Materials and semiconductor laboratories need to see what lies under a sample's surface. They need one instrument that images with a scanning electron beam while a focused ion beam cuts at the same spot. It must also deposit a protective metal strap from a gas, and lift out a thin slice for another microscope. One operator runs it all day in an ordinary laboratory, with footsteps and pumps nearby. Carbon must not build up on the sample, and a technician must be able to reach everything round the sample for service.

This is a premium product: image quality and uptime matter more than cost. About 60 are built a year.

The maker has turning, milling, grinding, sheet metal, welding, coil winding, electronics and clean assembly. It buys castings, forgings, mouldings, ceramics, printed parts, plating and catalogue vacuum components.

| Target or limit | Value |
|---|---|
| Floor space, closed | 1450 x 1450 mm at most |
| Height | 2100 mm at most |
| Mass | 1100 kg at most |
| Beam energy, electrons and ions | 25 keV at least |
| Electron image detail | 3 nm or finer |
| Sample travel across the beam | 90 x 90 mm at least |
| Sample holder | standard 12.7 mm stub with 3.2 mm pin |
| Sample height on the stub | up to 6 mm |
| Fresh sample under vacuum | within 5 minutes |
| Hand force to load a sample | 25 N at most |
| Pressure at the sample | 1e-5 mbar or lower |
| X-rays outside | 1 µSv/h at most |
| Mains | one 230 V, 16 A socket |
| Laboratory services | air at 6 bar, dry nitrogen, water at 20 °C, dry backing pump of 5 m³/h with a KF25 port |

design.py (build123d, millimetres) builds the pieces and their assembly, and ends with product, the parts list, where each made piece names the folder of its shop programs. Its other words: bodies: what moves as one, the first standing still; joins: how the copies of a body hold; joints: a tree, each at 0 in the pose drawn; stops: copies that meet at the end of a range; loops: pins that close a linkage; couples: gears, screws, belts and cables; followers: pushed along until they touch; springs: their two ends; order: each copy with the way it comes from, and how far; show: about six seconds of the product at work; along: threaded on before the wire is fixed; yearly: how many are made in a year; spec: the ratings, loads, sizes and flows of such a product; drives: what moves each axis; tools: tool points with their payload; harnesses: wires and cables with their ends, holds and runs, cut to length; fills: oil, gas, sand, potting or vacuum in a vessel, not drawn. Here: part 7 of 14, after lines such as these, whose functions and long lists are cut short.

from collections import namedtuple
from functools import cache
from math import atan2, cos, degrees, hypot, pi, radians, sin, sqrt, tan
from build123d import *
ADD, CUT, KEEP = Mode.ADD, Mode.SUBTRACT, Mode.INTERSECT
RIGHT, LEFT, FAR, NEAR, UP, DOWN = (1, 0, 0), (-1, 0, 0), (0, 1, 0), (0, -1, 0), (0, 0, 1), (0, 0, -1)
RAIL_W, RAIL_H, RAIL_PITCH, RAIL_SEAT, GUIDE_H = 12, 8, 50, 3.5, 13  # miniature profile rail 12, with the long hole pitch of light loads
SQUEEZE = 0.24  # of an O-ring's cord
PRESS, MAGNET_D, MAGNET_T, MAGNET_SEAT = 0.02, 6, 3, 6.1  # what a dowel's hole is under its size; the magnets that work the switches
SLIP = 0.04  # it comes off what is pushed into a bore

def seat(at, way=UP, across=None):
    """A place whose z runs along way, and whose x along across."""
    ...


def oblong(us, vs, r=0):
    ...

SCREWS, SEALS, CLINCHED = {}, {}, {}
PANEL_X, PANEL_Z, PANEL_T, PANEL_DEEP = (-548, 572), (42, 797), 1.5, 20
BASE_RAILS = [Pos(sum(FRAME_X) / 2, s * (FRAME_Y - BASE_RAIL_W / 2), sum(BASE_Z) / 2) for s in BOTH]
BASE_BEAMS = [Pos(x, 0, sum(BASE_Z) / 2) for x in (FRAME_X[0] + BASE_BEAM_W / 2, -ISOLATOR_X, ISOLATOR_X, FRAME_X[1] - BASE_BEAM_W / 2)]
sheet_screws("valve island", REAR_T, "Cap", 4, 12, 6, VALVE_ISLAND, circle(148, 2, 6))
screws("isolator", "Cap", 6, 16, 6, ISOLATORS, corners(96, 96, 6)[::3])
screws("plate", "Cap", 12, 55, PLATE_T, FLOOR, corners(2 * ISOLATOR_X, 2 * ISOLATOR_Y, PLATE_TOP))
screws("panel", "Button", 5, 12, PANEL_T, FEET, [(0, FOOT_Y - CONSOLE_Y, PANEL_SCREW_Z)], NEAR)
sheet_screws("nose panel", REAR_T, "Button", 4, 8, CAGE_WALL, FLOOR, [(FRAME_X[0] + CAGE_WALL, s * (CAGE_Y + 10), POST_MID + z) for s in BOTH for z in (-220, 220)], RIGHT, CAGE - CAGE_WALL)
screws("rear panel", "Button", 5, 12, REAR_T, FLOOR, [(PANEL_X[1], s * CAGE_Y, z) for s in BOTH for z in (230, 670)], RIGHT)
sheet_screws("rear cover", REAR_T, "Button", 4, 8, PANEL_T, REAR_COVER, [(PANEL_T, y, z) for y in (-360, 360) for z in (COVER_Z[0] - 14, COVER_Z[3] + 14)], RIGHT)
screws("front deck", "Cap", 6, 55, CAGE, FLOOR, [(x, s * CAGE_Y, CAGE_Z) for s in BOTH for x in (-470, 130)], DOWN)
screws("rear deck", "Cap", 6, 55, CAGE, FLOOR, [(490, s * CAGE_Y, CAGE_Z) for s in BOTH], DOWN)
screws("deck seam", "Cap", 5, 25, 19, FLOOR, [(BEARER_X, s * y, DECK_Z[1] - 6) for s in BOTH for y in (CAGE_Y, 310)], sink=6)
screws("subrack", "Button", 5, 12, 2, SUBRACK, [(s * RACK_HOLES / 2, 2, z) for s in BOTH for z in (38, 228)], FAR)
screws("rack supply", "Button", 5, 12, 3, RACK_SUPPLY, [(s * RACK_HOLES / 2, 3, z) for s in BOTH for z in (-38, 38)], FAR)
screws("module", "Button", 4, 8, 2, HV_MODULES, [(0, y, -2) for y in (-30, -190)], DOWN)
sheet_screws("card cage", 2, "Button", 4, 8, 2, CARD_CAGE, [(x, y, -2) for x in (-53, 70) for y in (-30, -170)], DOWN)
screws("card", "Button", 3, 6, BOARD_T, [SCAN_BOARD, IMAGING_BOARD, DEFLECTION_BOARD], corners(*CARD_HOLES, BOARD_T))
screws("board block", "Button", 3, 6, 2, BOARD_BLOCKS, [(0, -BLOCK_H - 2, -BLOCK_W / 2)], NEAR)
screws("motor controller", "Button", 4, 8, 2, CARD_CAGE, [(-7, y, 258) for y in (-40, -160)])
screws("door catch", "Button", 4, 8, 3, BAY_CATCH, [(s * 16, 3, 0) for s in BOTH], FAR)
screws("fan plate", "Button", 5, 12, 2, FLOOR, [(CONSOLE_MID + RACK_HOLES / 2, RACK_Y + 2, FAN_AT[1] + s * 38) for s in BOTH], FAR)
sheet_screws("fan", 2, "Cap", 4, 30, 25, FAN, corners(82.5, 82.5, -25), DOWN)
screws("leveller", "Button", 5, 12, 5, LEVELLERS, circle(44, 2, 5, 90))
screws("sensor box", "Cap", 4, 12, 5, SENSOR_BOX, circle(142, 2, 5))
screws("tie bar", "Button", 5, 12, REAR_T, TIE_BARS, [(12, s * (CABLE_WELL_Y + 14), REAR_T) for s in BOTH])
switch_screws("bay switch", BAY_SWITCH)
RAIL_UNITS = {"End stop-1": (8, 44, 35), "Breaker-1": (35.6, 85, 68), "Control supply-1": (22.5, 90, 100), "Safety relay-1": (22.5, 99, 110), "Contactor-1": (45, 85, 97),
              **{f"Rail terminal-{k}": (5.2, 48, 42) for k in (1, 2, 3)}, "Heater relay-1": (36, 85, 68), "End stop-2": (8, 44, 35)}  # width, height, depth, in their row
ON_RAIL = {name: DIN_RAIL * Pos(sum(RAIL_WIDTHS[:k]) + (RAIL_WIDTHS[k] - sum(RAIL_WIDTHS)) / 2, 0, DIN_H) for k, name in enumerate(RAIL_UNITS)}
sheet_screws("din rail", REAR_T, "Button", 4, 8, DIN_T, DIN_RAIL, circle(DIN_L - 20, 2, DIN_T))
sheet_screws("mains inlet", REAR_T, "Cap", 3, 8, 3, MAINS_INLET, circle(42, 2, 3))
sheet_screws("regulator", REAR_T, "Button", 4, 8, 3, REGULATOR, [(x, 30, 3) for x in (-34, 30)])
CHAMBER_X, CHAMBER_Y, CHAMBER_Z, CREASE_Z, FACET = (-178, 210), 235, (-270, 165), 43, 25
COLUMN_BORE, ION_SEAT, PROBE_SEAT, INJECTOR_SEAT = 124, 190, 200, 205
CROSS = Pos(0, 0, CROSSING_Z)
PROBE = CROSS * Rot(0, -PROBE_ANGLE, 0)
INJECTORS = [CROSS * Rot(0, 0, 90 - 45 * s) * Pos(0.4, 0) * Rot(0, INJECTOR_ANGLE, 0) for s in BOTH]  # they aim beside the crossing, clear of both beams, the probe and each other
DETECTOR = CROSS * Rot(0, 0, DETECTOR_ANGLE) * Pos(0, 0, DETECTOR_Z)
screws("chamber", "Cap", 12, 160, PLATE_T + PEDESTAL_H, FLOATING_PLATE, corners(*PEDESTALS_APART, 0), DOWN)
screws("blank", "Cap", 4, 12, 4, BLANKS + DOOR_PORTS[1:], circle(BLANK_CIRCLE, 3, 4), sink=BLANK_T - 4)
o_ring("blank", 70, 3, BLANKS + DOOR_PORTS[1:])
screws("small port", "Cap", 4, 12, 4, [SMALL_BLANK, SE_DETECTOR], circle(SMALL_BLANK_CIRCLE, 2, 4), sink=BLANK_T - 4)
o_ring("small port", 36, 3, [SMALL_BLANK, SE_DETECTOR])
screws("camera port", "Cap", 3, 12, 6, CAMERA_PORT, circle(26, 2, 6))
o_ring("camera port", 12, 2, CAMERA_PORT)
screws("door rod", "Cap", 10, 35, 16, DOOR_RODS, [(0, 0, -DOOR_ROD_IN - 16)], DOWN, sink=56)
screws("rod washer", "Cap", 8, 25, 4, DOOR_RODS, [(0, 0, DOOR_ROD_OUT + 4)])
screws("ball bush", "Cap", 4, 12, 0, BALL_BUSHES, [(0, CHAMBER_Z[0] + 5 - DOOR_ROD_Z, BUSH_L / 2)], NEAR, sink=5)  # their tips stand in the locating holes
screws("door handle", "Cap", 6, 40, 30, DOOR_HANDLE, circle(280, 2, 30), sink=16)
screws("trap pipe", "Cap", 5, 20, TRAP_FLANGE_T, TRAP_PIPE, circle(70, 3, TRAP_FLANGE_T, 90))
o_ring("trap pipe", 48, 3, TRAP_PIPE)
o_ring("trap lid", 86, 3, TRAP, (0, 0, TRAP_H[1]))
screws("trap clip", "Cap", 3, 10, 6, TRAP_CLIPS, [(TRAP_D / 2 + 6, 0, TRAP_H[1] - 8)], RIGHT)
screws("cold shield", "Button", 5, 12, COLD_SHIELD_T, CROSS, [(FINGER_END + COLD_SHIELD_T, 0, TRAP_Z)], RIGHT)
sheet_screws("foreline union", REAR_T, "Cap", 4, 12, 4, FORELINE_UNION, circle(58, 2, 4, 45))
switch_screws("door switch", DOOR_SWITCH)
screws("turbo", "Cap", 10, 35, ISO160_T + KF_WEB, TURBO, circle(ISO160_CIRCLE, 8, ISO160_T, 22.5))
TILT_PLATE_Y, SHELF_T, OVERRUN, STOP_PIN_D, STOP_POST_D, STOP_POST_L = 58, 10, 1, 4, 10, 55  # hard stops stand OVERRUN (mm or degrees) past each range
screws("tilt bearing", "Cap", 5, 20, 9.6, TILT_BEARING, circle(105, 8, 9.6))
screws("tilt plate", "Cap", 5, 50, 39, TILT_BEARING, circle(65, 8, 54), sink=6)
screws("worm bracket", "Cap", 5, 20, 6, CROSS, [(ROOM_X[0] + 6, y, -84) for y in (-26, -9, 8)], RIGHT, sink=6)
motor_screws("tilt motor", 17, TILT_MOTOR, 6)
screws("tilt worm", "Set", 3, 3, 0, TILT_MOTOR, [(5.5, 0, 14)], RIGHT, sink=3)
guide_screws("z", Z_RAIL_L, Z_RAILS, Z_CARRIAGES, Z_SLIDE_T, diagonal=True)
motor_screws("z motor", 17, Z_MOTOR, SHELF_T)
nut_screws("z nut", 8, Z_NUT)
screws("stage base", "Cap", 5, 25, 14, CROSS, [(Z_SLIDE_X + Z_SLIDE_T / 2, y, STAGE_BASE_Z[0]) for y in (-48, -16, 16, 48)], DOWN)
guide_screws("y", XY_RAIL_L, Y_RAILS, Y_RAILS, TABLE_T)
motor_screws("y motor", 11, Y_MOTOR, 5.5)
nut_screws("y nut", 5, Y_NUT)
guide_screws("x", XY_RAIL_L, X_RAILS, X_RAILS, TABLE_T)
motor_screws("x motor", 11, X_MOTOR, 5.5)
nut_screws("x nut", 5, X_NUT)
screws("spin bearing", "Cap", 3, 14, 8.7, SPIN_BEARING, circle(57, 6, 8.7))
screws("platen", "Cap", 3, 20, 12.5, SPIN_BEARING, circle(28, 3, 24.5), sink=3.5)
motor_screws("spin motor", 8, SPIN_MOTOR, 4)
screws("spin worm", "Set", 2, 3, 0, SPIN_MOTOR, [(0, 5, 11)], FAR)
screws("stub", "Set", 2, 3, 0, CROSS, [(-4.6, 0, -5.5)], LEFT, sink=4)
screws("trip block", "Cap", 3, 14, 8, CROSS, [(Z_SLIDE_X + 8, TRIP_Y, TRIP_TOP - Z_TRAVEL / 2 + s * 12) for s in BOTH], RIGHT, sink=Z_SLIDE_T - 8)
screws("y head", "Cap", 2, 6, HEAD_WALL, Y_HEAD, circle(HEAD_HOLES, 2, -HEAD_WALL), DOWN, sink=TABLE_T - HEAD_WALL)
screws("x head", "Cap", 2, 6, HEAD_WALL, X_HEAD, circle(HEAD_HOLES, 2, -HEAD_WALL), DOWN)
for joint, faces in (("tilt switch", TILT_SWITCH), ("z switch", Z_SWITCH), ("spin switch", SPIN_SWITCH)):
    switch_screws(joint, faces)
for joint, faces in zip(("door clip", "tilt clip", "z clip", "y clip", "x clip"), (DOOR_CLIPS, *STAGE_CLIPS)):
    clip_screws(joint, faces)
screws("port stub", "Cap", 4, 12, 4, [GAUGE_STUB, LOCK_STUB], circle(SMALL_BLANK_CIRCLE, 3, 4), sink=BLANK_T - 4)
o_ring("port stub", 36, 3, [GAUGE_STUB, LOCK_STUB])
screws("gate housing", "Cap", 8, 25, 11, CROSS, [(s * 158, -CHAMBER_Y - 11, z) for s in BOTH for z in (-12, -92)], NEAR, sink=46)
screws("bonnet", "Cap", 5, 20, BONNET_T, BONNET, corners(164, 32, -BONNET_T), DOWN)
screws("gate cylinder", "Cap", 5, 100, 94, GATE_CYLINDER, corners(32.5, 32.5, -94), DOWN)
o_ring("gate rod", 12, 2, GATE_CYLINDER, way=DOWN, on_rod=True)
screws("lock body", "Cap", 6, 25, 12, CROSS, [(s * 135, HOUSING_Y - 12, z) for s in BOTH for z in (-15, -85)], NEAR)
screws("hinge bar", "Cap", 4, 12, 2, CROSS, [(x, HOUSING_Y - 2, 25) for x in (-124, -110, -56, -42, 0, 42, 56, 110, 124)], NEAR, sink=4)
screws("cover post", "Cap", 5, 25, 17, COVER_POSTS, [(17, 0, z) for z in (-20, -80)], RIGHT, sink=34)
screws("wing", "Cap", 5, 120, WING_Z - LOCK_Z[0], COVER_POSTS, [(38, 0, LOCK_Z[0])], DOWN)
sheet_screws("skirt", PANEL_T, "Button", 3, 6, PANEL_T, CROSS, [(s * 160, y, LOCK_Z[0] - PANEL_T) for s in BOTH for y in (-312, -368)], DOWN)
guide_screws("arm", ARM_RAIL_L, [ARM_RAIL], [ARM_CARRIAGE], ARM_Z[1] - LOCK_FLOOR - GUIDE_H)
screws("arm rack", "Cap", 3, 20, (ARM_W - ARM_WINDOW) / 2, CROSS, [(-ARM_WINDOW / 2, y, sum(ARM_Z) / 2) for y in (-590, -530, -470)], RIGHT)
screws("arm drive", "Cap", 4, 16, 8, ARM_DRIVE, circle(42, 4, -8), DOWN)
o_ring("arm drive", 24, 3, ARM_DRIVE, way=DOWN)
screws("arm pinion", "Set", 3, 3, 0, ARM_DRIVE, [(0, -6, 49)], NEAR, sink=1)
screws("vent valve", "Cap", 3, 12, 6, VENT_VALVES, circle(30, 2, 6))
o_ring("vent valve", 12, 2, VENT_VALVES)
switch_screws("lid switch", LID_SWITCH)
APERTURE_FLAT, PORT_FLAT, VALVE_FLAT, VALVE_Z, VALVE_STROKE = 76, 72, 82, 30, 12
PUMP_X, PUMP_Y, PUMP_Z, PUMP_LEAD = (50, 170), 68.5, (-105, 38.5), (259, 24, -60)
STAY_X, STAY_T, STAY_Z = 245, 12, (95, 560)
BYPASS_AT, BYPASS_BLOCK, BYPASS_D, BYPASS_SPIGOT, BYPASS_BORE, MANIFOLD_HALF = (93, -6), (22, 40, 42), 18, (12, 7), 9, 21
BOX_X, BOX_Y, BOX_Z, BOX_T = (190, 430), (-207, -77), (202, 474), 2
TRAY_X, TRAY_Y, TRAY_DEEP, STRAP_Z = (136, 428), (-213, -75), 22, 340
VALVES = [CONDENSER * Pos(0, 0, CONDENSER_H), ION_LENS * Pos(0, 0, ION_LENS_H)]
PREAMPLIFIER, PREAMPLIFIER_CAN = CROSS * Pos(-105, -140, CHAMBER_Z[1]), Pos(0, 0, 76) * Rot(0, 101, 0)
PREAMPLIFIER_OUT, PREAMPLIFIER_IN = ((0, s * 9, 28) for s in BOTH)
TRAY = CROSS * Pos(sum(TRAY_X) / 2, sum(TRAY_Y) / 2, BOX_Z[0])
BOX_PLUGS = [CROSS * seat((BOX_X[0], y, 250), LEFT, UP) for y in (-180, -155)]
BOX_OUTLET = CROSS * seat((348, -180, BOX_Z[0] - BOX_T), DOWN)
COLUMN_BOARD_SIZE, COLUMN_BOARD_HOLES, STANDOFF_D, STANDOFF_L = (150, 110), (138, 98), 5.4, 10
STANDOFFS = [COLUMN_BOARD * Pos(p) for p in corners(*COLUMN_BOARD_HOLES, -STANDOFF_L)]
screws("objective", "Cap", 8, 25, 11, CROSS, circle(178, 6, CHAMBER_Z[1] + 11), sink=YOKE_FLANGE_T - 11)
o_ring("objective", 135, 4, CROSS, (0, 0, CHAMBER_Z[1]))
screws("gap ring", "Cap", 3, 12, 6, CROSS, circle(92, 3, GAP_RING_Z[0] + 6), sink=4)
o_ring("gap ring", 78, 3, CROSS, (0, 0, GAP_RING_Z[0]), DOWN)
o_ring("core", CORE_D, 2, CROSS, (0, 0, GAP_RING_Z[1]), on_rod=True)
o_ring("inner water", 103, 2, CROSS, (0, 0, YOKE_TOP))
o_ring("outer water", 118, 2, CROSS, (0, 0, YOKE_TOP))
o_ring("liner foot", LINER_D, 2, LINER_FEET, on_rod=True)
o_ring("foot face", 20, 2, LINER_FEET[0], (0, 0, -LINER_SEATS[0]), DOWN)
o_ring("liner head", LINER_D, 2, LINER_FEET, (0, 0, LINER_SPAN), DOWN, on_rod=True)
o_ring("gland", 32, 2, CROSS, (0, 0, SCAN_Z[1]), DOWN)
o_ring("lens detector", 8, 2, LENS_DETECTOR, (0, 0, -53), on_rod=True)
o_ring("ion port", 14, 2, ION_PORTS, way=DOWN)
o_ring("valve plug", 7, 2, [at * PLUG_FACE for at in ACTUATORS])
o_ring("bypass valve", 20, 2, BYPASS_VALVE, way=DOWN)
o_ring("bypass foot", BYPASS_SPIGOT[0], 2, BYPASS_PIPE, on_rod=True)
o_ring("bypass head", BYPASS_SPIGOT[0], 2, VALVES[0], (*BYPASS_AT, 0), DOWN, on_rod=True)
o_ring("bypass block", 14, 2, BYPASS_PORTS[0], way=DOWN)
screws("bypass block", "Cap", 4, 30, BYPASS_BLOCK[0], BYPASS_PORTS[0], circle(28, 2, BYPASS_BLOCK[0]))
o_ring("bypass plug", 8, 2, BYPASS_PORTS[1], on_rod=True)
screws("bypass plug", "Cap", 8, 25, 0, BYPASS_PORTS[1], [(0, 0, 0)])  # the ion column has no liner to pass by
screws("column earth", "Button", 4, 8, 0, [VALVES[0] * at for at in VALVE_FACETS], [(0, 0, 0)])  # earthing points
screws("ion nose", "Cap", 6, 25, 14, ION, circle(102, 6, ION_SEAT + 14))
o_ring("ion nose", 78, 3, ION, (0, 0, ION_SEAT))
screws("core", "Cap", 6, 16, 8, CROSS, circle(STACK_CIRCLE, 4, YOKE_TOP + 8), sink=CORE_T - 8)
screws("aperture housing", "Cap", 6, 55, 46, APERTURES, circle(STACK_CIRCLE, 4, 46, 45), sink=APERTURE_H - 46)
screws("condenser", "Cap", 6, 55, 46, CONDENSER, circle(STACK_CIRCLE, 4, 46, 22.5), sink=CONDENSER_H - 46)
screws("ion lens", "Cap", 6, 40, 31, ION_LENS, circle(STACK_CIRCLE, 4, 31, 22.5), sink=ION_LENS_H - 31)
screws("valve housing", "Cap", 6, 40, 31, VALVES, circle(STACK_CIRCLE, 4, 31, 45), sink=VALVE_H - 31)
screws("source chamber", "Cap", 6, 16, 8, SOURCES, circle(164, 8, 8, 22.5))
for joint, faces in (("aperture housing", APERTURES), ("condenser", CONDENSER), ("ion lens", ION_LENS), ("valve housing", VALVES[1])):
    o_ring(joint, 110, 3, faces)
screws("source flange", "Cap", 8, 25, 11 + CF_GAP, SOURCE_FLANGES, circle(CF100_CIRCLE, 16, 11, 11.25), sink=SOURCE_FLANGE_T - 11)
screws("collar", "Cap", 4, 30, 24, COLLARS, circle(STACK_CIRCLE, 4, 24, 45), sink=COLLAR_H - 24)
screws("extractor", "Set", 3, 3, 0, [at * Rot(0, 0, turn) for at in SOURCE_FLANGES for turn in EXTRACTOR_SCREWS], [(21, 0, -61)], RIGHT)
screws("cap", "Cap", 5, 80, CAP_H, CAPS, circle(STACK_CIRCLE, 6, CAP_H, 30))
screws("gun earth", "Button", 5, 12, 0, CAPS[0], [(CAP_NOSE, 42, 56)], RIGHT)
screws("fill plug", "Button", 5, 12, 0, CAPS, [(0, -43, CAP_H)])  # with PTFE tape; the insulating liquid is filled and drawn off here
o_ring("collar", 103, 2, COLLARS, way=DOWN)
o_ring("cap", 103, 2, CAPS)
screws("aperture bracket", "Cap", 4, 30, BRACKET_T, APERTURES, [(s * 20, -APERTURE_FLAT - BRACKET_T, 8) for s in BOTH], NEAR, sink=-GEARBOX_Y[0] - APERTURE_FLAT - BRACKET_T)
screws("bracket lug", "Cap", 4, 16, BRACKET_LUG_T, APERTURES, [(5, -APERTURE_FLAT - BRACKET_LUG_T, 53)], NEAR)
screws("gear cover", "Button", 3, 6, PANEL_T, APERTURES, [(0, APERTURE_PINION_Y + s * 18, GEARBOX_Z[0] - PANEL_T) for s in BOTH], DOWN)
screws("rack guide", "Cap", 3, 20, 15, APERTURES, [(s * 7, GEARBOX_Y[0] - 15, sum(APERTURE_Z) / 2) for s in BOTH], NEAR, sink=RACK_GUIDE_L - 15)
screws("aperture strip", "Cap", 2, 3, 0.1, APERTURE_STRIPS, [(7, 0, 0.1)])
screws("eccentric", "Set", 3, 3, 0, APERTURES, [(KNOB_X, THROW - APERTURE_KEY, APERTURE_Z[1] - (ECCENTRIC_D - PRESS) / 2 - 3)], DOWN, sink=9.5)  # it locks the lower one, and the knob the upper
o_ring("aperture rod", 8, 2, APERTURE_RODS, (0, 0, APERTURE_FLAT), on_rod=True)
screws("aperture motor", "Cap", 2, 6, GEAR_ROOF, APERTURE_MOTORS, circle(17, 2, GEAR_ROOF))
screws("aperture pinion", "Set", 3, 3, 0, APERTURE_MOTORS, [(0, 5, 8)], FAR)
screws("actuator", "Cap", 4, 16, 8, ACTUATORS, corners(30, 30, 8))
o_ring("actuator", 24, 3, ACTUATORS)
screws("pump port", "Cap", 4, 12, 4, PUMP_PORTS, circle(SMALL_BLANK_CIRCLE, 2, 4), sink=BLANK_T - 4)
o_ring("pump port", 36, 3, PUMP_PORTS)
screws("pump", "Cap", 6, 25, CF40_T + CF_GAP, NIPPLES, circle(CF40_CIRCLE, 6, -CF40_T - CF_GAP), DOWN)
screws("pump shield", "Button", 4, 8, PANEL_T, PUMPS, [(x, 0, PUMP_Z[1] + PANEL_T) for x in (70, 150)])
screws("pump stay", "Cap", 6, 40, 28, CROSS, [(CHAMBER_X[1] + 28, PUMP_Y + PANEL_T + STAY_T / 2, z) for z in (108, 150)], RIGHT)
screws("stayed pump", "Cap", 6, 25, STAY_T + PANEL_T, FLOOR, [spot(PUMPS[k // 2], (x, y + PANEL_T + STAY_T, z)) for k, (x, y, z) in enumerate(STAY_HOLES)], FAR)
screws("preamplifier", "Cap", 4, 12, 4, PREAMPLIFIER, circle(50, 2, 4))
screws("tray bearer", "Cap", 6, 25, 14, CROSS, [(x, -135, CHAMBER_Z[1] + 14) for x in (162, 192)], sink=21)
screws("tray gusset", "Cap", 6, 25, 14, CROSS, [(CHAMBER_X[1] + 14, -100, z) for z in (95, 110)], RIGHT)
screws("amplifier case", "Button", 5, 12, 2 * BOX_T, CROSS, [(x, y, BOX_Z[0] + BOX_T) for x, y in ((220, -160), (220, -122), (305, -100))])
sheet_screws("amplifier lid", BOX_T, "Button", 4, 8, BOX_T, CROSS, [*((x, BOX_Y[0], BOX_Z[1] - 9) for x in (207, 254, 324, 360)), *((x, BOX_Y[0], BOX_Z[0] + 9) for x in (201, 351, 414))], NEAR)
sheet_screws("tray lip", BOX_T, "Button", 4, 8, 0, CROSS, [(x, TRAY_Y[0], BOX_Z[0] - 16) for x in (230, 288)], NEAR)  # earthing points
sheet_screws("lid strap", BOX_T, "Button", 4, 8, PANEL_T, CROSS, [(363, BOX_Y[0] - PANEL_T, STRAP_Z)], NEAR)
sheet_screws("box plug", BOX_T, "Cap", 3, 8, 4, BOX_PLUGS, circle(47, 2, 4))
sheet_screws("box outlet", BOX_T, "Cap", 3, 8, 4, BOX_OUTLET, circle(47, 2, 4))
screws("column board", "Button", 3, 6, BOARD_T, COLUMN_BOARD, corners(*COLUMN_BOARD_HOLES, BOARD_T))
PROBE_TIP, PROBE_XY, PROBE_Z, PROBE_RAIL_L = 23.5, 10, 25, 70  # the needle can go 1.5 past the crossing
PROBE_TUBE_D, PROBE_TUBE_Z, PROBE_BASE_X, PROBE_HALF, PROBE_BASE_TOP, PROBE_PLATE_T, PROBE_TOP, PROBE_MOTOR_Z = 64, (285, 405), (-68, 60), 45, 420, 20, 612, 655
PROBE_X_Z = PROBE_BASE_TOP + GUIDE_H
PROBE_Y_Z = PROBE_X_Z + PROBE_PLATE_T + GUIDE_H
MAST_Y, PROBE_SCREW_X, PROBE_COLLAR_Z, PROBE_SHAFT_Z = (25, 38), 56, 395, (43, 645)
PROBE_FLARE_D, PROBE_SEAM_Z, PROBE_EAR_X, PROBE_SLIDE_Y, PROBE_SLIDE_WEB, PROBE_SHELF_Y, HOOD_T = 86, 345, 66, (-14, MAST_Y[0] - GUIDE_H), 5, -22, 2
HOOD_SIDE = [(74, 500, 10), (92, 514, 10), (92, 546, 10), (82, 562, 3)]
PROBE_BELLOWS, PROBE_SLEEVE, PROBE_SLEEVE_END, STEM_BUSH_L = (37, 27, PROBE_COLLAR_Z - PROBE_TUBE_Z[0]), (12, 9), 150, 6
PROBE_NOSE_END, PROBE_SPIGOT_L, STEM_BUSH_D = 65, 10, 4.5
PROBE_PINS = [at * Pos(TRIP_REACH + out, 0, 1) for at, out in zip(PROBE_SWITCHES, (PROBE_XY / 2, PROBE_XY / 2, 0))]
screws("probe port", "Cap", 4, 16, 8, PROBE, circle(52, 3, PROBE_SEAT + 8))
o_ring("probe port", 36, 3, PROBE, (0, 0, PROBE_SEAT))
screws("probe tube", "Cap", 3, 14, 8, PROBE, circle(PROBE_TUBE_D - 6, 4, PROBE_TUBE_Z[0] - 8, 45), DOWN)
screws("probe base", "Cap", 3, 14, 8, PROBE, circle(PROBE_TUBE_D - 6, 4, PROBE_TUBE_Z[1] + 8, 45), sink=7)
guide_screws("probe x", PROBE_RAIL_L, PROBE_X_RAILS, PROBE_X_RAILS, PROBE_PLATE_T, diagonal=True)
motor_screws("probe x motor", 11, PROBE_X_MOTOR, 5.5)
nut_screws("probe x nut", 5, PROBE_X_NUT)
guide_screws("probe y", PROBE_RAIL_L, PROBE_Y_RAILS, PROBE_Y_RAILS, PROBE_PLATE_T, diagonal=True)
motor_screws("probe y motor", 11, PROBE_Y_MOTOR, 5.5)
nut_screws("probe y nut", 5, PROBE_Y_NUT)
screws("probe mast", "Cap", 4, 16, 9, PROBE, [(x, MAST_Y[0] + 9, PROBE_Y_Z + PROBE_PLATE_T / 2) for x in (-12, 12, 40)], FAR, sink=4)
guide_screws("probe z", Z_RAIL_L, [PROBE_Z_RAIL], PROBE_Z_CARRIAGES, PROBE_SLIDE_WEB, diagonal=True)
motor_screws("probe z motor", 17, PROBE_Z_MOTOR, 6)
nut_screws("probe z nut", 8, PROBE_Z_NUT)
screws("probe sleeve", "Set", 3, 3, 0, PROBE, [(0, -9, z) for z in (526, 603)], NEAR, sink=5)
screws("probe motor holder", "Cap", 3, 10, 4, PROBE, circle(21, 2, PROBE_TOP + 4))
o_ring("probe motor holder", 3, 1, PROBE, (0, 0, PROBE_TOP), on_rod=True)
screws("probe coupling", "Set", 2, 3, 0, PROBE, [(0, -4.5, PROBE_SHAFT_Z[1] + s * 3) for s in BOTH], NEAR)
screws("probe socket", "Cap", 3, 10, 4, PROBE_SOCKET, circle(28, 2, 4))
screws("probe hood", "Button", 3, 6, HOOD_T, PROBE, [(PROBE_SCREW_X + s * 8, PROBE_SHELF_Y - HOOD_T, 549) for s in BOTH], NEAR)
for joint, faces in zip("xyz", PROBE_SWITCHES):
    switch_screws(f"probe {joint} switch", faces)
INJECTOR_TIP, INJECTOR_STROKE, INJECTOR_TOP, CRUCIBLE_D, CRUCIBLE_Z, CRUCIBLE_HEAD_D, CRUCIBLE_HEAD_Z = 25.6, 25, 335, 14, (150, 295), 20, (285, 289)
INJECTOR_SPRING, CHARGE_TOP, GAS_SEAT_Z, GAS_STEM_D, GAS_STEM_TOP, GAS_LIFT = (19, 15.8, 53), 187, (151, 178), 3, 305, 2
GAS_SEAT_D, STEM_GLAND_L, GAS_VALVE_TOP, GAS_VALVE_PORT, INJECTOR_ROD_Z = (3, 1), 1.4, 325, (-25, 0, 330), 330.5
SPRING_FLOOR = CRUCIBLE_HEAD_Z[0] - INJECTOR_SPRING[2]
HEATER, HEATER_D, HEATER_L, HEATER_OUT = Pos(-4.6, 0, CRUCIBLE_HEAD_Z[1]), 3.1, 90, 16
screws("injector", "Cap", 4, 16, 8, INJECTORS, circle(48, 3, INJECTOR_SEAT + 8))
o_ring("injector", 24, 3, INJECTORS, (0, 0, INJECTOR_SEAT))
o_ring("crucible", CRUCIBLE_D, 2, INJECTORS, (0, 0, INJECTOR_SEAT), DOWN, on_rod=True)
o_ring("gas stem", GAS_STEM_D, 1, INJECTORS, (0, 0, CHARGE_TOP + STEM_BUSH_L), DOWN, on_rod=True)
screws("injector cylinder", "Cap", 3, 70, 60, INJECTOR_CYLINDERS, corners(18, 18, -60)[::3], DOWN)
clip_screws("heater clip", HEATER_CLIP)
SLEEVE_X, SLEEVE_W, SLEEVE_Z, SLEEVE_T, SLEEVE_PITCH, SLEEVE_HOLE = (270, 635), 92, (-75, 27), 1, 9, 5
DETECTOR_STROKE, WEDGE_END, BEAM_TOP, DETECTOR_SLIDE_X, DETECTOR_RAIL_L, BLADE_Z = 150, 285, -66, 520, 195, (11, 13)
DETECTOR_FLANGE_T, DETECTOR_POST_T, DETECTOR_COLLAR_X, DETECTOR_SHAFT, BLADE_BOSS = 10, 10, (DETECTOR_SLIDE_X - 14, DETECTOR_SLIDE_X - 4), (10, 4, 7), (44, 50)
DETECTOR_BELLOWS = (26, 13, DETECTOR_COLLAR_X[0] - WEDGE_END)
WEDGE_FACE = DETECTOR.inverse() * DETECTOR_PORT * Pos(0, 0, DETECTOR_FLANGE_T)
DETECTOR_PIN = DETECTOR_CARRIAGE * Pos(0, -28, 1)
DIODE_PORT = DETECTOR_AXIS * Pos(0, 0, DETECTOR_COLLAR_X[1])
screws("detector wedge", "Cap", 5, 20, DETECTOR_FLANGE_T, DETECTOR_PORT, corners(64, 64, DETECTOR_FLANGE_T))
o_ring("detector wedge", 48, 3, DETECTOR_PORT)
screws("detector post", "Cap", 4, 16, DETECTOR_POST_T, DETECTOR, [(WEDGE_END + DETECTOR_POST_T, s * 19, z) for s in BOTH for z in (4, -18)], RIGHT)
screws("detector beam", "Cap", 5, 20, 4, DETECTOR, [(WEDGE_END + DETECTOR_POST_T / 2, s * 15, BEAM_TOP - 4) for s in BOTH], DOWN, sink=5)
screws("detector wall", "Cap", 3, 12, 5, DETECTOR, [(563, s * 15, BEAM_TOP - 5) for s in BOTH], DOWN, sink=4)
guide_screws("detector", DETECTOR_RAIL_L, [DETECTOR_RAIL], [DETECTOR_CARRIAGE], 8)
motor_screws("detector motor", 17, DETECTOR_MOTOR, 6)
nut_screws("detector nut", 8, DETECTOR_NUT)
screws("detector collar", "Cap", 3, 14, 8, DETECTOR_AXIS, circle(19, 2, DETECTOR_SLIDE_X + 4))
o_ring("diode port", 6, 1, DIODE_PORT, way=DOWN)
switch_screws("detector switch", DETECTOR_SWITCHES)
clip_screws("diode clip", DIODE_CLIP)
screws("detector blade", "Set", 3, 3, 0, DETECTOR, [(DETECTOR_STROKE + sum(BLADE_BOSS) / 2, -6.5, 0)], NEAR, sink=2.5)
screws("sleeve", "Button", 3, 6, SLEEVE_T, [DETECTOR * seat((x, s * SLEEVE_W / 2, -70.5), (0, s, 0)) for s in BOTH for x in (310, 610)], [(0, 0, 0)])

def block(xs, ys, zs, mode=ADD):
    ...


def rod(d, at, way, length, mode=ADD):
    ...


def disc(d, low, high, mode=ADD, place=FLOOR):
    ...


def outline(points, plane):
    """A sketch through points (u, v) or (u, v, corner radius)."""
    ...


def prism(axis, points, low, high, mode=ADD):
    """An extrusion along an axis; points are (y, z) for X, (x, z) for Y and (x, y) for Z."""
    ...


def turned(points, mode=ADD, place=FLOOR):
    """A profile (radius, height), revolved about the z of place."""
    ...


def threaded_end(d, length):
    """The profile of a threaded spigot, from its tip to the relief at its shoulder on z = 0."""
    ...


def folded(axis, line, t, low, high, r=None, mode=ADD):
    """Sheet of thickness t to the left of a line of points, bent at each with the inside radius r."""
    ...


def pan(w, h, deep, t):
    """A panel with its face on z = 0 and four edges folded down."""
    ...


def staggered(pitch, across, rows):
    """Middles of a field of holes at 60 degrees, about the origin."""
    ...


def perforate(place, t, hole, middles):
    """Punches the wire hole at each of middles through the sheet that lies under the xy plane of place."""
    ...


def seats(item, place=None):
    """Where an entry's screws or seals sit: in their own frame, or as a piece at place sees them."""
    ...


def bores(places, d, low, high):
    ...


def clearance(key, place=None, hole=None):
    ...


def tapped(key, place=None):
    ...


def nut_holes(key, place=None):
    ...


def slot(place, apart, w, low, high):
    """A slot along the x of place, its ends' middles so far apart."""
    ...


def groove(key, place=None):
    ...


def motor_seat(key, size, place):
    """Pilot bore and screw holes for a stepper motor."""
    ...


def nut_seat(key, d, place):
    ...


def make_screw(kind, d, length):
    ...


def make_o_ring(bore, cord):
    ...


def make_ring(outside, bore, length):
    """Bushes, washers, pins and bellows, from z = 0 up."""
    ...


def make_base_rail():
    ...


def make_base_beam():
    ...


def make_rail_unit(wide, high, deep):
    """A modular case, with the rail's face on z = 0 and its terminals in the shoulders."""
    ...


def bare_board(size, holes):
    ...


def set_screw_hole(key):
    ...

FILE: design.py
def make_bypass_block():
    (deep, wide, high), y = BYPASS_BLOCK, BYPASS_AT[1]
    with BuildPart() as elbow:
        prism("X", oblong((y - wide / 2, y + wide / 2), (0, high), 4), VALVE_FLAT, VALVE_FLAT + deep)
        rod(BYPASS_SPIGOT[0] + 0.1, (*BYPASS_AT, 0), UP, VALVE_Z + 5, CUT)
        rod(7, (VALVE_FLAT, y, VALVE_Z), RIGHT, BYPASS_AT[0] - VALVE_FLAT, CUT)
        groove("bypass head")
        groove("bypass block", VALVES[0])
        clearance("bypass block", VALVES[0])
    return elbow.part


def make_bypass_valve():
    with BuildPart() as valve:
        turned([(0, -8), (10, -8), (10, 0), (16, 0), (16, 70), (14, 70), (14, 79, 2), (0, 79)])
        groove("bypass valve")
    return valve.part


def make_pump_stay():
    x, (low, high) = CHAMBER_X[1], STAY_Z
    with BuildPart() as stay:
        prism("Y", [(x, low), (x + 28, low), (x + 28, 165, 6), (x + 50, 200), (x + 50, high, 6), (x, high, 6)], PUMP_Y + PANEL_T, PUMP_Y + PANEL_T + STAY_T)
        clearance("pump stay")
        clearance("stayed pump", CROSS)
    return stay.part


# ---- Amplifiers
def make_tray_bearer():
    with BuildPart() as bearer:
        block((126, 240), (-175, -110), (CHAMBER_Z[1], BOX_Z[0] - TRAY_DEEP - 1))
        block((150, 240), (-175, -110), (CHAMBER_Z[1], BOX_Z[0] - BOX_T))
        clearance("tray bearer")
        tapped("amplifier case")
    return bearer.part


def make_tray_gusset():
    x, top = CHAMBER_X[1], BOX_Z[0] - BOX_T
    with BuildPart() as gusset:
        prism("Y", [(x, 85), (x + 14, 85), (x + 14, 122, 4), (320, 165), (320, top), (x, top)], -106, -94)
        prism("Y", [(x + 14, 138, 4), (290, 168, 4), (290, top - 14, 4), (x + 14, top - 14, 4)], -106, -94, CUT)
        clearance("tray gusset")
        tapped("amplifier case")
    return gusset.part


def make_amplifier_tray():
    with BuildPart() as tray:
        pan(TRAY_X[1] - TRAY_X[0], TRAY_Y[1] - TRAY_Y[0], TRAY_DEEP, BOX_T)
        disc(22, -5, 5, CUT, TRAY.inverse() * BOX_OUTLET)
        clearance("amplifier case", TRAY)
        nut_holes("box outlet", TRAY)
        nut_holes("tray lip", TRAY)
    return tray.part


def make_amplifier_case():
    (left, right), (front, back), (low, high), t = BOX_X, BOX_Y, BOX_Z, BOX_T
    with BuildPart() as case:
        folded("X", [(front + t, low + 16), (front + t, low), (back, low), (back, high), (front + t, high), (front + t, high - 16)], t, left + 2 * t, right - 2 * t)
        folded("Z", [(right, front + t), (right, back), (left, back), (left, front + t)], t, low + 2 * t, high - 2 * t)
        bores([CROSS.inverse() * at for at in BOX_PLUGS], 12, -5, 0)
        bores([CROSS.inverse() * BOX_OUTLET], 22, -5, 0)
        clearance("amplifier case")
        bores(seats(CLINCHED["box outlet"], CROSS), 7, 0, t)
        bores([CROSS.inverse() * at for at in STANDOFFS], STANDOFF_D, 0, t)
        nut_holes("amplifier lid")
        nut_holes("box plug", CROSS)
    return case.part


def make_amplifier_lid():
    with BuildPart() as lid:
        prism("Y", oblong(BOX_X, BOX_Z, 2), BOX_Y[0], BOX_Y[0] + BOX_T)
        clearance("amplifier lid")
        nut_holes("lid strap")
    return lid.part


def make_lid_strap():
    with BuildPart() as strap:
        folded("Z", [(BOX_X[1] + 2, BOX_Y[0] + 40), (BOX_X[1] + 2, BOX_Y[0]), (355, BOX_Y[0])], PANEL_T, STRAP_Z - 8, STRAP_Z + 8)
        clearance("lid strap")
    return strap.part


def make_column_board():
    return bare_board(COLUMN_BOARD_SIZE, COLUMN_BOARD_HOLES)


@cache
def make_hood(thick, length):
    """A plug's hood, with its two screw ears."""
    with BuildPart() as hood:
        prism("Z", oblong((-28, 28), (-thick / 2, thick / 2), 2), 0, 4)
        prism("Y", [(-19, 4), (19, 4), (19, length - 14), (9, length), (-9, length), (-19, length - 14)], -thick / 2, thick / 2)
        clearance("box plug")
    return hood.part


def make_preamplifier():
    with BuildPart() as amplifier:
        prism("Z", oblong((-32, 32), (-14, 14), 6), 0, 4)
        prism("Y", [(-19, 4), (19, 4), (16, 28), (16, 60), (6, 60), (2, 30, 8)], -10, 10)
        turned([(0, -72), (20, -72, 3), (27.5, -66, 3), (27.5, -58), (26.5, -58), (26.5, -56.5), (27.5, -56.5), (27.5, 2, 5), (17, 5), (17, 7), (20, 7), (20, 21, 2), (0, 21)], ADD, PREAMPLIFIER_CAN)
        for at in (PREAMPLIFIER_IN, PREAMPLIFIER_OUT):
            disc(12, -7, 0, ADD, PREAMPLIFIER_CAN * Pos(at))
        clearance("preamplifier")
    return amplifier.part


# ---- Lift-out probe
def make_probe_port():
    low, high = PROBE_SEAT, PROBE_TUBE_Z[0]
    with BuildPart() as nozzle:
        turned([(PROBE_BELLOWS[1] / 2, low), (31, low), (31, low + 8), (17, low + 8, 1), (17, high - 8, 1), (PROBE_TUBE_D / 2, high - 8), (PROBE_TUBE_D / 2, high), (PROBE_BELLOWS[1] / 2, high)])
        clearance("probe port")
        clearance("probe tube")
    return nozzle.part

def make_probe_tube():
    (low, high), r, seam = PROBE_TUBE_Z, PROBE_TUBE_D / 2, PROBE_SEAM_Z
    with BuildPart() as tube:
        turned([(r - 6, low), (r, low), (r, seam - 1), (r - 1, seam - 1), (r - 1, seam + 1), (r, seam + 1), (r, high - 18), (PROBE_FLARE_D / 2, high - 4), (PROBE_FLARE_D / 2, high), (r - 6, high)])
        tapped("probe tube")
        tapped("probe base")
    return tube.part


def trip_pin_hole(place):
    disc(STOP_PIN_D - PRESS, 0, 40, CUT, place)


def make_probe_base():
    low = PROBE_TUBE_Z[1]
    with BuildPart() as base:
        plan = oblong(PROBE_BASE_X, (-PROBE_HALF, PROBE_HALF), 22)
        prism("Z", [*plan[:3], (30, PROBE_HALF, 6.5), (30, 79), (24.5, 79), (24.5, PROBE_HALF, 6.5), plan[3]], low, PROBE_BASE_TOP)
        block((24.5, 30), (47, 79), (low, 452))
        disc(PROBE_BELLOWS[1], low, PROBE_BASE_TOP, CUT)
        clearance("probe base")
        tapped("probe x rail", PROBE)
        tapped("probe x switch", PROBE)
        tapped("probe socket", PROBE)
        motor_seat("probe x motor", 11, PROBE)
    return base.part


def make_probe_x_plate():
    low, high = PROBE_X_Z, PROBE_X_Z + PROBE_PLATE_T
    with BuildPart() as plate:
        prism("Z", [(-54, -PROBE_HALF, 18), (PROBE_EAR_X, -PROBE_HALF), (PROBE_EAR_X, 16 - PROBE_HALF), (52, 16 - PROBE_HALF, 6.5), (52, PROBE_HALF, 8), (-2, PROBE_HALF, 6.5), (-2, 74), (-10, 74),
                    (-10, PROBE_HALF + 5.5, 3.2), (-63, PROBE_HALF + 5.5), (-63, 36, 8), (-54, 20, 8)], low, high)
        rod(PROBE_PLATE_T, (PROBE_EAR_X, -PROBE_HALF, (low + high) / 2), FAR, 16)
        rod(11, (PROBE_EAR_X, -PROBE_HALF, (low + high) / 2), FAR, 16, CUT)
        block((-10, -2), (57, 74), (427, low))
        block((-63, -33), (PROBE_HALF, PROBE_HALF + 5.5), (high, 491))
        trip_pin_hole(PROBE.inverse() * PROBE_PINS[0])
        tapped("probe y switch", PROBE)
        disc(PROBE_SLEEVE[0] + PROBE_XY + 1, low, high, CUT)
        clearance("probe x carriage", PROBE)
        nut_seat("probe x nut", 5, PROBE)
        tapped("probe y rail", PROBE)
        motor_seat("probe y motor", 11, PROBE)
    return plate.part


def make_probe_y_plate():
    low, high = PROBE_Y_Z, PROBE_Y_Z + PROBE_PLATE_T
    with BuildPart() as plate:
        prism("Z", [(-50, -40, 6), (55, -40, 14), (55, MAST_Y[0]), (-34.5, MAST_Y[0]), (-34.5, 18.5, 5.5), (-60, 18.5), (-60, 10.5), (-34.5, 10.5, 5.5), (-34.5, -26, 5.5), (-50, -26, 6)], low, high)
        for z in (low + 4, high - 8):
            block((-60, 60), (-40, -38), (z, z + 4), CUT)  # flutes
        disc(PROBE_SLEEVE[0] + 1, low, high, CUT)
        trip_pin_hole(PROBE.inverse() * PROBE_PINS[1])
        clearance("probe y carriage", PROBE)
        nut_seat("probe y nut", 5, PROBE)
        bores(seats(SCREWS["probe y nut"], PROBE), 2, -12, 0)  # tapped through
        tapped("probe mast")
    return plate.part


def make_probe_mast():
    with BuildPart() as mast:
        prism("Y", [(-28, PROBE_Y_Z), (55, PROBE_Y_Z), (55, HOOD_SIDE[0][1], 6.5), *HOOD_SIDE, (54, HOOD_SIDE[-1][1], 6.5), (54, 578, 8), (22, PROBE_TOP, 6), (-28, PROBE_TOP, 4)], *MAST_Y)
        block((PROBE_SCREW_X - 21, PROBE_SCREW_X + 21), (PROBE_SHELF_Y, MAST_Y[0]), (546, 552))
        tapped("probe hood")
        clearance("probe mast")
        tapped("probe z rail", PROBE)
        tapped("probe z switch", PROBE)
        motor_seat("probe z motor", 17, PROBE)
    return mast.part


def make_probe_hood():
    """It covers the Z screw and its nut."""
    shape = [(36, HOOD_SIDE[0][1], 8), *HOOD_SIDE, (36, HOOD_SIDE[-1][1], 3)]
    with BuildPart() as hood:
        prism("Y", shape, PROBE_SHELF_Y - HOOD_T, MAST_Y[0] - 0.5)
        fillet(hood.edges().group_by(Axis.Y)[0], 1.5)
        with BuildSketch(Plane.XZ.offset(-PROBE_SHELF_Y)):
            add(outline(shape, Plane.XY))
            offset(amount=-HOOD_T)
        extrude(amount=MAST_Y[0] - PROBE_SHELF_Y, dir=FAR, mode=CUT)
        block((0, PROBE_SCREW_X + 22.5), (PROBE_SHELF_Y, MAST_Y[0]), (PROBE_Y_Z, PROBE_TOP), CUT)
        clearance("probe hood")
    return hood.part


def make_probe_slide():
    (front, back), arm = PROBE_SLIDE_Y, PROBE_SCREW_X + 13
    with BuildPart() as slide:
        prism("Y", [(-17, 520, 3), (arm, 520, 2), (arm, 530, 2), (30, 530, 4.5), (30, 600, 4), (17, PROBE_TOP, 2), (-17, PROBE_TOP, 2), (-17, 604, 4.2), (-47, 604, 5), (-47, 590, 3), (-30, 590, 4.2),
                    (-30, 581, 4.2), (-48, 581, 6), (-48, 548, 4.5), (-72, 546, 5), (-72, 534, 5), (-17, 534, 4.5)], front, back)
        prism("Y", oblong((-15, 15), (532, 594), 4.2), front, back - PROBE_SLIDE_WEB, CUT)  # the sleeve lies open between two bosses
        prism("Y", oblong((18, 27), (538, 594), 4.2), front, front + 4, CUT)
        block((-75, -24), (front, front + 7), (520, PROBE_TOP), CUT)
        disc(PROBE_SLEEVE[0] + 0.05, 520, PROBE_TOP, CUT)
        trip_pin_hole(PROBE.inverse() * PROBE_PINS[2])
        clearance("probe z carriage", PROBE)
        nut_seat("probe z nut", 8, PROBE)
        set_screw_hole("probe sleeve")
        tapped("probe motor holder")
    return slide.part


def make_probe_sleeve():
    with BuildPart() as sleeve:
        turned(oblong([d / 2 for d in PROBE_SLEEVE], (PROBE_SLEEVE_END, PROBE_TOP - 2)))
    return sleeve.part


def make_probe_nose():  # it tapers, so that the sleeve's free end is light
    (r, bore), end = (d / 2 for d in PROBE_SLEEVE), PROBE_SLEEVE_END
    with BuildPart() as nose:
        turned([(STEM_BUSH_D / 2, PROBE_NOSE_END), (2.75, PROBE_NOSE_END), (4, end - 4), (r, end - 2), (r, end), (bore - 0.1, end), (bore - 0.1, end + PROBE_SPIGOT_L), (STEM_BUSH_D / 2, end + PROBE_SPIGOT_L)])
    return nose.part


def make_probe_gland():
    (r, bore), low = (d / 2 for d in PROBE_SLEEVE), PROBE_TOP - PROBE_SPIGOT_L
    with BuildPart() as gland:
        turned([(STEM_BUSH_D / 2, low), (bore - 0.1, low), (bore - 0.1, PROBE_TOP - 2), (r, PROBE_TOP - 2), (r, PROBE_TOP), (STEM_BUSH_D / 2, PROBE_TOP)])
        groove("probe motor holder")
    return gland.part


def make_probe_collar():
    return make_ring(PROBE_BELLOWS[0], PROBE_SLEEVE[0] + 0.05, 4)


def make_probe_bellows():
    """The envelope of an edge-welded stack of diaphragms 0.1 thick, welded to the port and to the collar."""
    return make_ring(*PROBE_BELLOWS)


def make_probe_shaft():
    low, high = PROBE_SHAFT_Z
    with BuildPart() as shaft:
        turned([(0.25, low), (0.8, low), (1.5, low + 4), (1.5, high), (0, high), (0, low + 4.5), (0.25, low + 4.5)])
    return shaft.part


def make_probe_needle():
    with BuildPart() as needle:
        turned([(0, 0), (0.25, 3), (0.25, 24), (0, 24)])
    return needle.part


def make_probe_motor_holder():
    low, high = PROBE_TOP, PROBE_MOTOR_Z
    with BuildPart() as holder:
        turned([(1.6, low), (14, low), (14, low + 4), (7, low + 4), (7, high), (5, high), (5, high - 5), (4.75, high - 5), (4.75, low + 22), (1.6, low + 22)])  # M10 x 0.5
        clearance("probe motor holder")
        bores(SCREWS["probe coupling"].seats, 3.2, -1, 4)
    return holder.part


def make_probe_coupling():
    with BuildPart() as coupling:
        turned(oblong((1.5, 4.5), (PROBE_SHAFT_Z[1] - 5.5, PROBE_SHAFT_Z[1] + 5.5)))
        set_screw_hole("probe coupling")
    return coupling.part


def make_probe_turn_motor():
    with BuildPart() as motor:
        turned([(0, -60), (7, -60, 1), (7, 0), (5, 0), (5, 4), (1.53, 4), (1.53, -15), (0, -15)])
    return motor.part


def make_probe_socket():
    with BuildPart() as socket:
        prism("Z", oblong((-19, 19), (-7, 7), 2), 0, 4)
        block((-8, 8), (-7, 7), (0, 12))
        turned([(0, -105), (4, -105), (5, -85), (8, -80), (8, 55, 2), (0, 55)], ADD, seat((0, 0, 13), NEAR))
        clearance("probe socket")
    return socket.part


# ---- Gas injectors
def make_injector_body():
    with BuildPart() as body:
        turned([(CRUCIBLE_D / 2, INJECTOR_SEAT), (29, INJECTOR_SEAT), (29, INJECTOR_SEAT + 8), (18, INJECTOR_SEAT + 8, 1), (18, INJECTOR_TOP), (CRUCIBLE_HEAD_D / 2, INJECTOR_TOP),
                (CRUCIBLE_HEAD_D / 2, SPRING_FLOOR), (CRUCIBLE_D / 2, SPRING_FLOOR)])
        slot(seat((0, 0, INJECTOR_TOP), LEFT, UP), 2 * (INJECTOR_TOP - HEATER.position.Z + INJECTOR_STROKE), 5, 0, 20)  # for the heater's lead and the valve's air
        clearance("injector", hole=5.1)  # wide, so that the needle can be aimed
        groove("crucible")
        tapped("injector cylinder", INJECTORS[0])
    return body.part


def make_crucible():
    (low, high), (under, over), r, head, hole = CRUCIBLE_Z, CRUCIBLE_HEAD_Z, (CRUCIBLE_D - SLIP) / 2, CRUCIBLE_HEAD_D / 2 - 0.05, GAS_STEM_D / 2 + 0.1
    gland, roof = STEM_BUSH_D / 2, CHARGE_TOP + STEM_BUSH_L + STEM_GLAND_L
    with BuildPart() as crucible:
        turned([(4, low), (r - 1, low), (r, low + 2), (r, under), (head, under), (head, over), (r, over), (r, high), *((max(x, hole), high + z) for x, z in threaded_end(6, 7)[::-1]),
                (hole, roof), (gland, roof), (gland, CHARGE_TOP), (3.5, CHARGE_TOP), (3.5, low + 8), (4, low + 8)])  # M8 x 1, M6
        block((-r, -3), (-r, r), (over, high), CUT)
        disc(HEATER_D + 0.05, -HEATER_L - 1, 0, CUT, HEATER)
    return crucible.part


def make_injector_spring():
    """It draws the needle back with 39 N at least, against 16 N of the atmosphere and the seal's friction."""
    return make_ring(*INJECTOR_SPRING)


def make_gas_seat():
    """A standpipe on the needle's hub. The precursor lies round it, and the stem shuts its mouth."""
    return make_ring(*GAS_SEAT_D, GAS_SEAT_Z[1] - GAS_SEAT_Z[0])


def make_gas_stem():
    r, mouth = GAS_STEM_D / 2, GAS_SEAT_Z[1]
    with BuildPart() as stem:
        turned([(0, mouth - 0.3), (0.2, mouth - 0.3), (r, mouth + r - GAS_SEAT_D[1] / 2), (r, GAS_STEM_TOP + 4.6), (r - 0.4, GAS_STEM_TOP + 5), (0, GAS_STEM_TOP + 5)])  # M3
    return stem.part


def make_gas_valve():
    low, (x, _, z) = CRUCIBLE_Z[1], GAS_VALVE_PORT
    with BuildPart() as actuator:
        turned([(3, low), (9.5, low), (9.5, GAS_VALVE_TOP), (2, GAS_VALVE_TOP), (2, GAS_VALVE_TOP + 12), (0, GAS_VALVE_TOP + 12), (0, GAS_VALVE_TOP - 5),
                (2.53, GAS_VALVE_TOP - 5), (2.53, low + 8), (3, low + 8)])
        rod(4.6, (-8, 0, z - 15), LEFT, -x - 8)
        rod(10, GAS_VALVE_PORT, DOWN, 20)
    return actuator.part


def make_crucible_heater():
    with BuildPart() as heater:
        disc(HEATER_D, -HEATER_L, 0)
        block((-HEATER_OUT, HEATER_D / 2), (-2, 2), (0, 5))
    return heater.part


def make_gas_needle():
    tip, top = INJECTOR_TIP, CRUCIBLE_Z[0]
    with BuildPart() as needle:
        turned([(0.25, tip), (0.4, tip), (0.4, 60), (1.5, 64), (1.5, top - 6), (5.5, top - 6), (5.5, top), (4, top), (4, top + 6), (GAS_SEAT_D[0] / 2 - PRESS, top + 6),
                (GAS_SEAT_D[0] / 2 - PRESS, GAS_SEAT_Z[0]), (0.25, GAS_SEAT_Z[0])])
    return needle.part


# ---- Backscatter detector
def make_detector_flange():
    with BuildPart() as flange:
        prism("Z", oblong((-40, 40), (-40, 40), 6), 0, DETECTOR_FLANGE_T)
        disc(38, 0, DETECTOR_FLANGE_T, CUT)
        clearance("detector wedge")
    return flange.part


def make_detector_wedge():
    with BuildPart() as wedge:
        prism("X", [(-24, -24, 2), (24, -24, 2), (24, 24, 16), (-24, 24, 16)], WEDGE_END - 80, WEDGE_END)
        split(bisect_by=Plane(WEDGE_FACE))
        rod(36, (WEDGE_END - 16, 0, 0), LEFT, 80, CUT)
        rod(DETECTOR_BELLOWS[1], (WEDGE_END, 0, 0), LEFT, 80, CUT)
        tapped("detector post")
    return wedge.part


def make_detector_beam():
    half = SLEEVE_W / 2 - SLEEVE_T
    with BuildPart() as beam:
        block((WEDGE_END, SLEEVE_X[1] - 5), (-half, half), (SLEEVE_Z[0], BEAM_TOP))
        clearance("detector beam")
        clearance("detector wall")
        for key in ("detector rail", "detector switch", "sleeve"):
            tapped(key, DETECTOR)
    return beam.part


def make_detector_post():
    with BuildPart() as post:
        prism("X", [(-24, BEAM_TOP), (24, BEAM_TOP), (24, 10), (14, 10), (14, -14, 13), (-14, -14, 13), (-14, 10), (-24, 10)], WEDGE_END, WEDGE_END + DETECTOR_POST_T)
        clearance("detector post")
        tapped("detector beam")
        tapped("diode clip", DETECTOR)
    return post.part


def make_detector_wall():
    with BuildPart() as wall:
        block((560, 566), (-22, 22), (BEAM_TOP, -6))
        tapped("detector wall")
        motor_seat("detector motor", 17, DETECTOR)
    return wall.part


def make_detector_slide():
    x, low = DETECTOR_SLIDE_X, BEAM_TOP + GUIDE_H
    with BuildPart() as slide:
        prism("Z", [(x - 14, 14), (x - 14, -14), (x - 6, -34, 3), (x + 6, -34, 3), (x + 14, -14), (x + 14, 14)], low, low + 8)
        prism("X", [(-21, low), (14, low), (14, 14, 8), (-14, 14, 8), (-14, low + 8, 6.5), (-21, low + 8)], x - 4, x + 4)
        clearance("detector carriage", DETECTOR)
        clearance("detector collar", DETECTOR)
        disc(10.5, 0, 8, CUT, DETECTOR.inverse() * DIODE_PORT)
        trip_pin_hole(DETECTOR.inverse() * DETECTOR_PIN)
        nut_seat("detector nut", 8, DETECTOR)
    return slide.part


def make_detector_shaft():
    (low, step), high, (r, bore, spigot) = (DETECTOR_STROKE + x for x in BLADE_BOSS), DETECTOR_COLLAR_X[0] + 3, (d / 2 for d in DETECTOR_SHAFT)
    with BuildPart() as shaft:
        turned([(bore, low), (spigot - SLIP / 2, low), (spigot - SLIP / 2, step), (r, step), (r, high), (bore, high)])
    return shaft.part


def make_detector_collar():
    (low, high), r, seat_r = DETECTOR_COLLAR_X, DETECTOR_BELLOWS[0] / 2, DETECTOR_SHAFT[0] / 2 + 0.025
    with BuildPart() as collar:
        turned([(seat_r, low), (r, low), (r, high), (2.5, high), (2.5, low + 3), (seat_r, low + 3)])  # M5
        tapped("detector collar")
    return collar.part


def make_detector_bellows():
    """The envelope of an edge-welded stack of diaphragms 0.1 thick, welded to the wedge and to the collar."""
    return make_ring(*DETECTOR_BELLOWS)


def make_diode_feedthrough():
    with BuildPart() as feedthrough:
        turned([(0, -5), (2.5, -5), (2.5, 0), (4.8, 0), (4.8, 10), (2.5, 10), (2.5, 16), (0, 16)])
        groove("diode port")
    return feedthrough.part


def make_detector_blade():
    x, boss = DETECTOR_STROKE, [DETECTOR_STROKE + at for at in BLADE_BOSS]
    with BuildPart() as blade:
        prism("Z", [(x - 9, -9, 8), (boss[1], -9), (boss[1], 9), (x - 9, 9, 8)], *BLADE_Z)
        block(boss, (-9, 9), (-5, BLADE_Z[1]))
        rod(5.1, (x, 0, 0), UP, 20, CUT)
        rod(DETECTOR_SHAFT[2], (boss[0], 0, 0), RIGHT, 10, CUT)
        set_screw_hole("detector blade")
    return blade.part


def sleeve_section(x, length, inset=0, mode=ADD):
    r, middle = SLEEVE_W / 2 - inset, SLEEVE_Z[1] - SLEEVE_W / 2
    with BuildSketch(Plane.YZ.offset(x), mode=Mode.PRIVATE) as section:
        with BuildLine():
            Polyline((-r, middle), (-r, SLEEVE_Z[0]), (r, SLEEVE_Z[0]), (r, middle))
            ThreePointArc((r, middle), (0, middle + r), (-r, middle))
        make_face()
    extrude(section.sketch, amount=length, dir=RIGHT, mode=mode)


def make_detector_sleeve():
    r, (start, end) = SLEEVE_W / 2, SLEEVE_X
    holes = [(u, v, max(-pi / 2, min(pi / 2, v / r))) for u, v in staggered(SLEEVE_PITCH, 40, 29)]
    with BuildPart() as sleeve:
        sleeve_section(start, end - start)
        sleeve_section(start, end - start, SLEEVE_T, CUT)
        bores([Pos((start + end) / 2 + u, 0, SLEEVE_Z[1] - r) * Rot(-degrees(turn), 0, 0) * Pos(0, v - turn * r, r) for u, v, turn in holes], SLEEVE_HOLE, -2, 1)
        clearance("sleeve", DETECTOR)
    return sleeve.part


def make_sleeve_end():
    with BuildPart() as end:
        sleeve_section(SLEEVE_X[1], SLEEVE_T)
        perforate(seat((SLEEVE_X[1] + SLEEVE_T, 0, -35), RIGHT), SLEEVE_T, Wire.make_circle(SLEEVE_HOLE / 2), staggered(SLEEVE_PITCH, 9, 9))
    return end.part


def placed(shape, places):
    return [at * shape for at in places]


def on_rail(piece):
    return [at * make_rail_unit(*RAIL_UNITS[name]) for name, at in ON_RAIL.items() if name.startswith(piece)]


def all_seats(table, piece):
    return [frame * at for item in table.values() if item.piece == piece for frame in item.frames for at in item.seats]


def placed_screws(kind, d, length):
    return placed(make_screw(kind, d, length), all_seats(SCREWS, f"{kind} screw M{d}x{length}"))

def placed_o_rings(bore, cord):
    sunk = [(-0.625 if seal.on_rod else SQUEEZE - 0.5) * cord for seal in SEALS.values() if (seal.bore, seal.cord) == (bore, cord) for _ in seal.frames]
    return placed(make_o_ring(bore, cord), [at * Pos(0, 0, z) for at, z in zip(all_seats(SEALS, f"O-ring {bore}x{cord}"), sunk)])


if __name__ == "__main__":
    assembly = Compound(children=[
        *placed(make_base_rail(), BASE_RAILS),  # Base rail
        *placed(make_base_beam(), BASE_BEAMS),  # Base beam
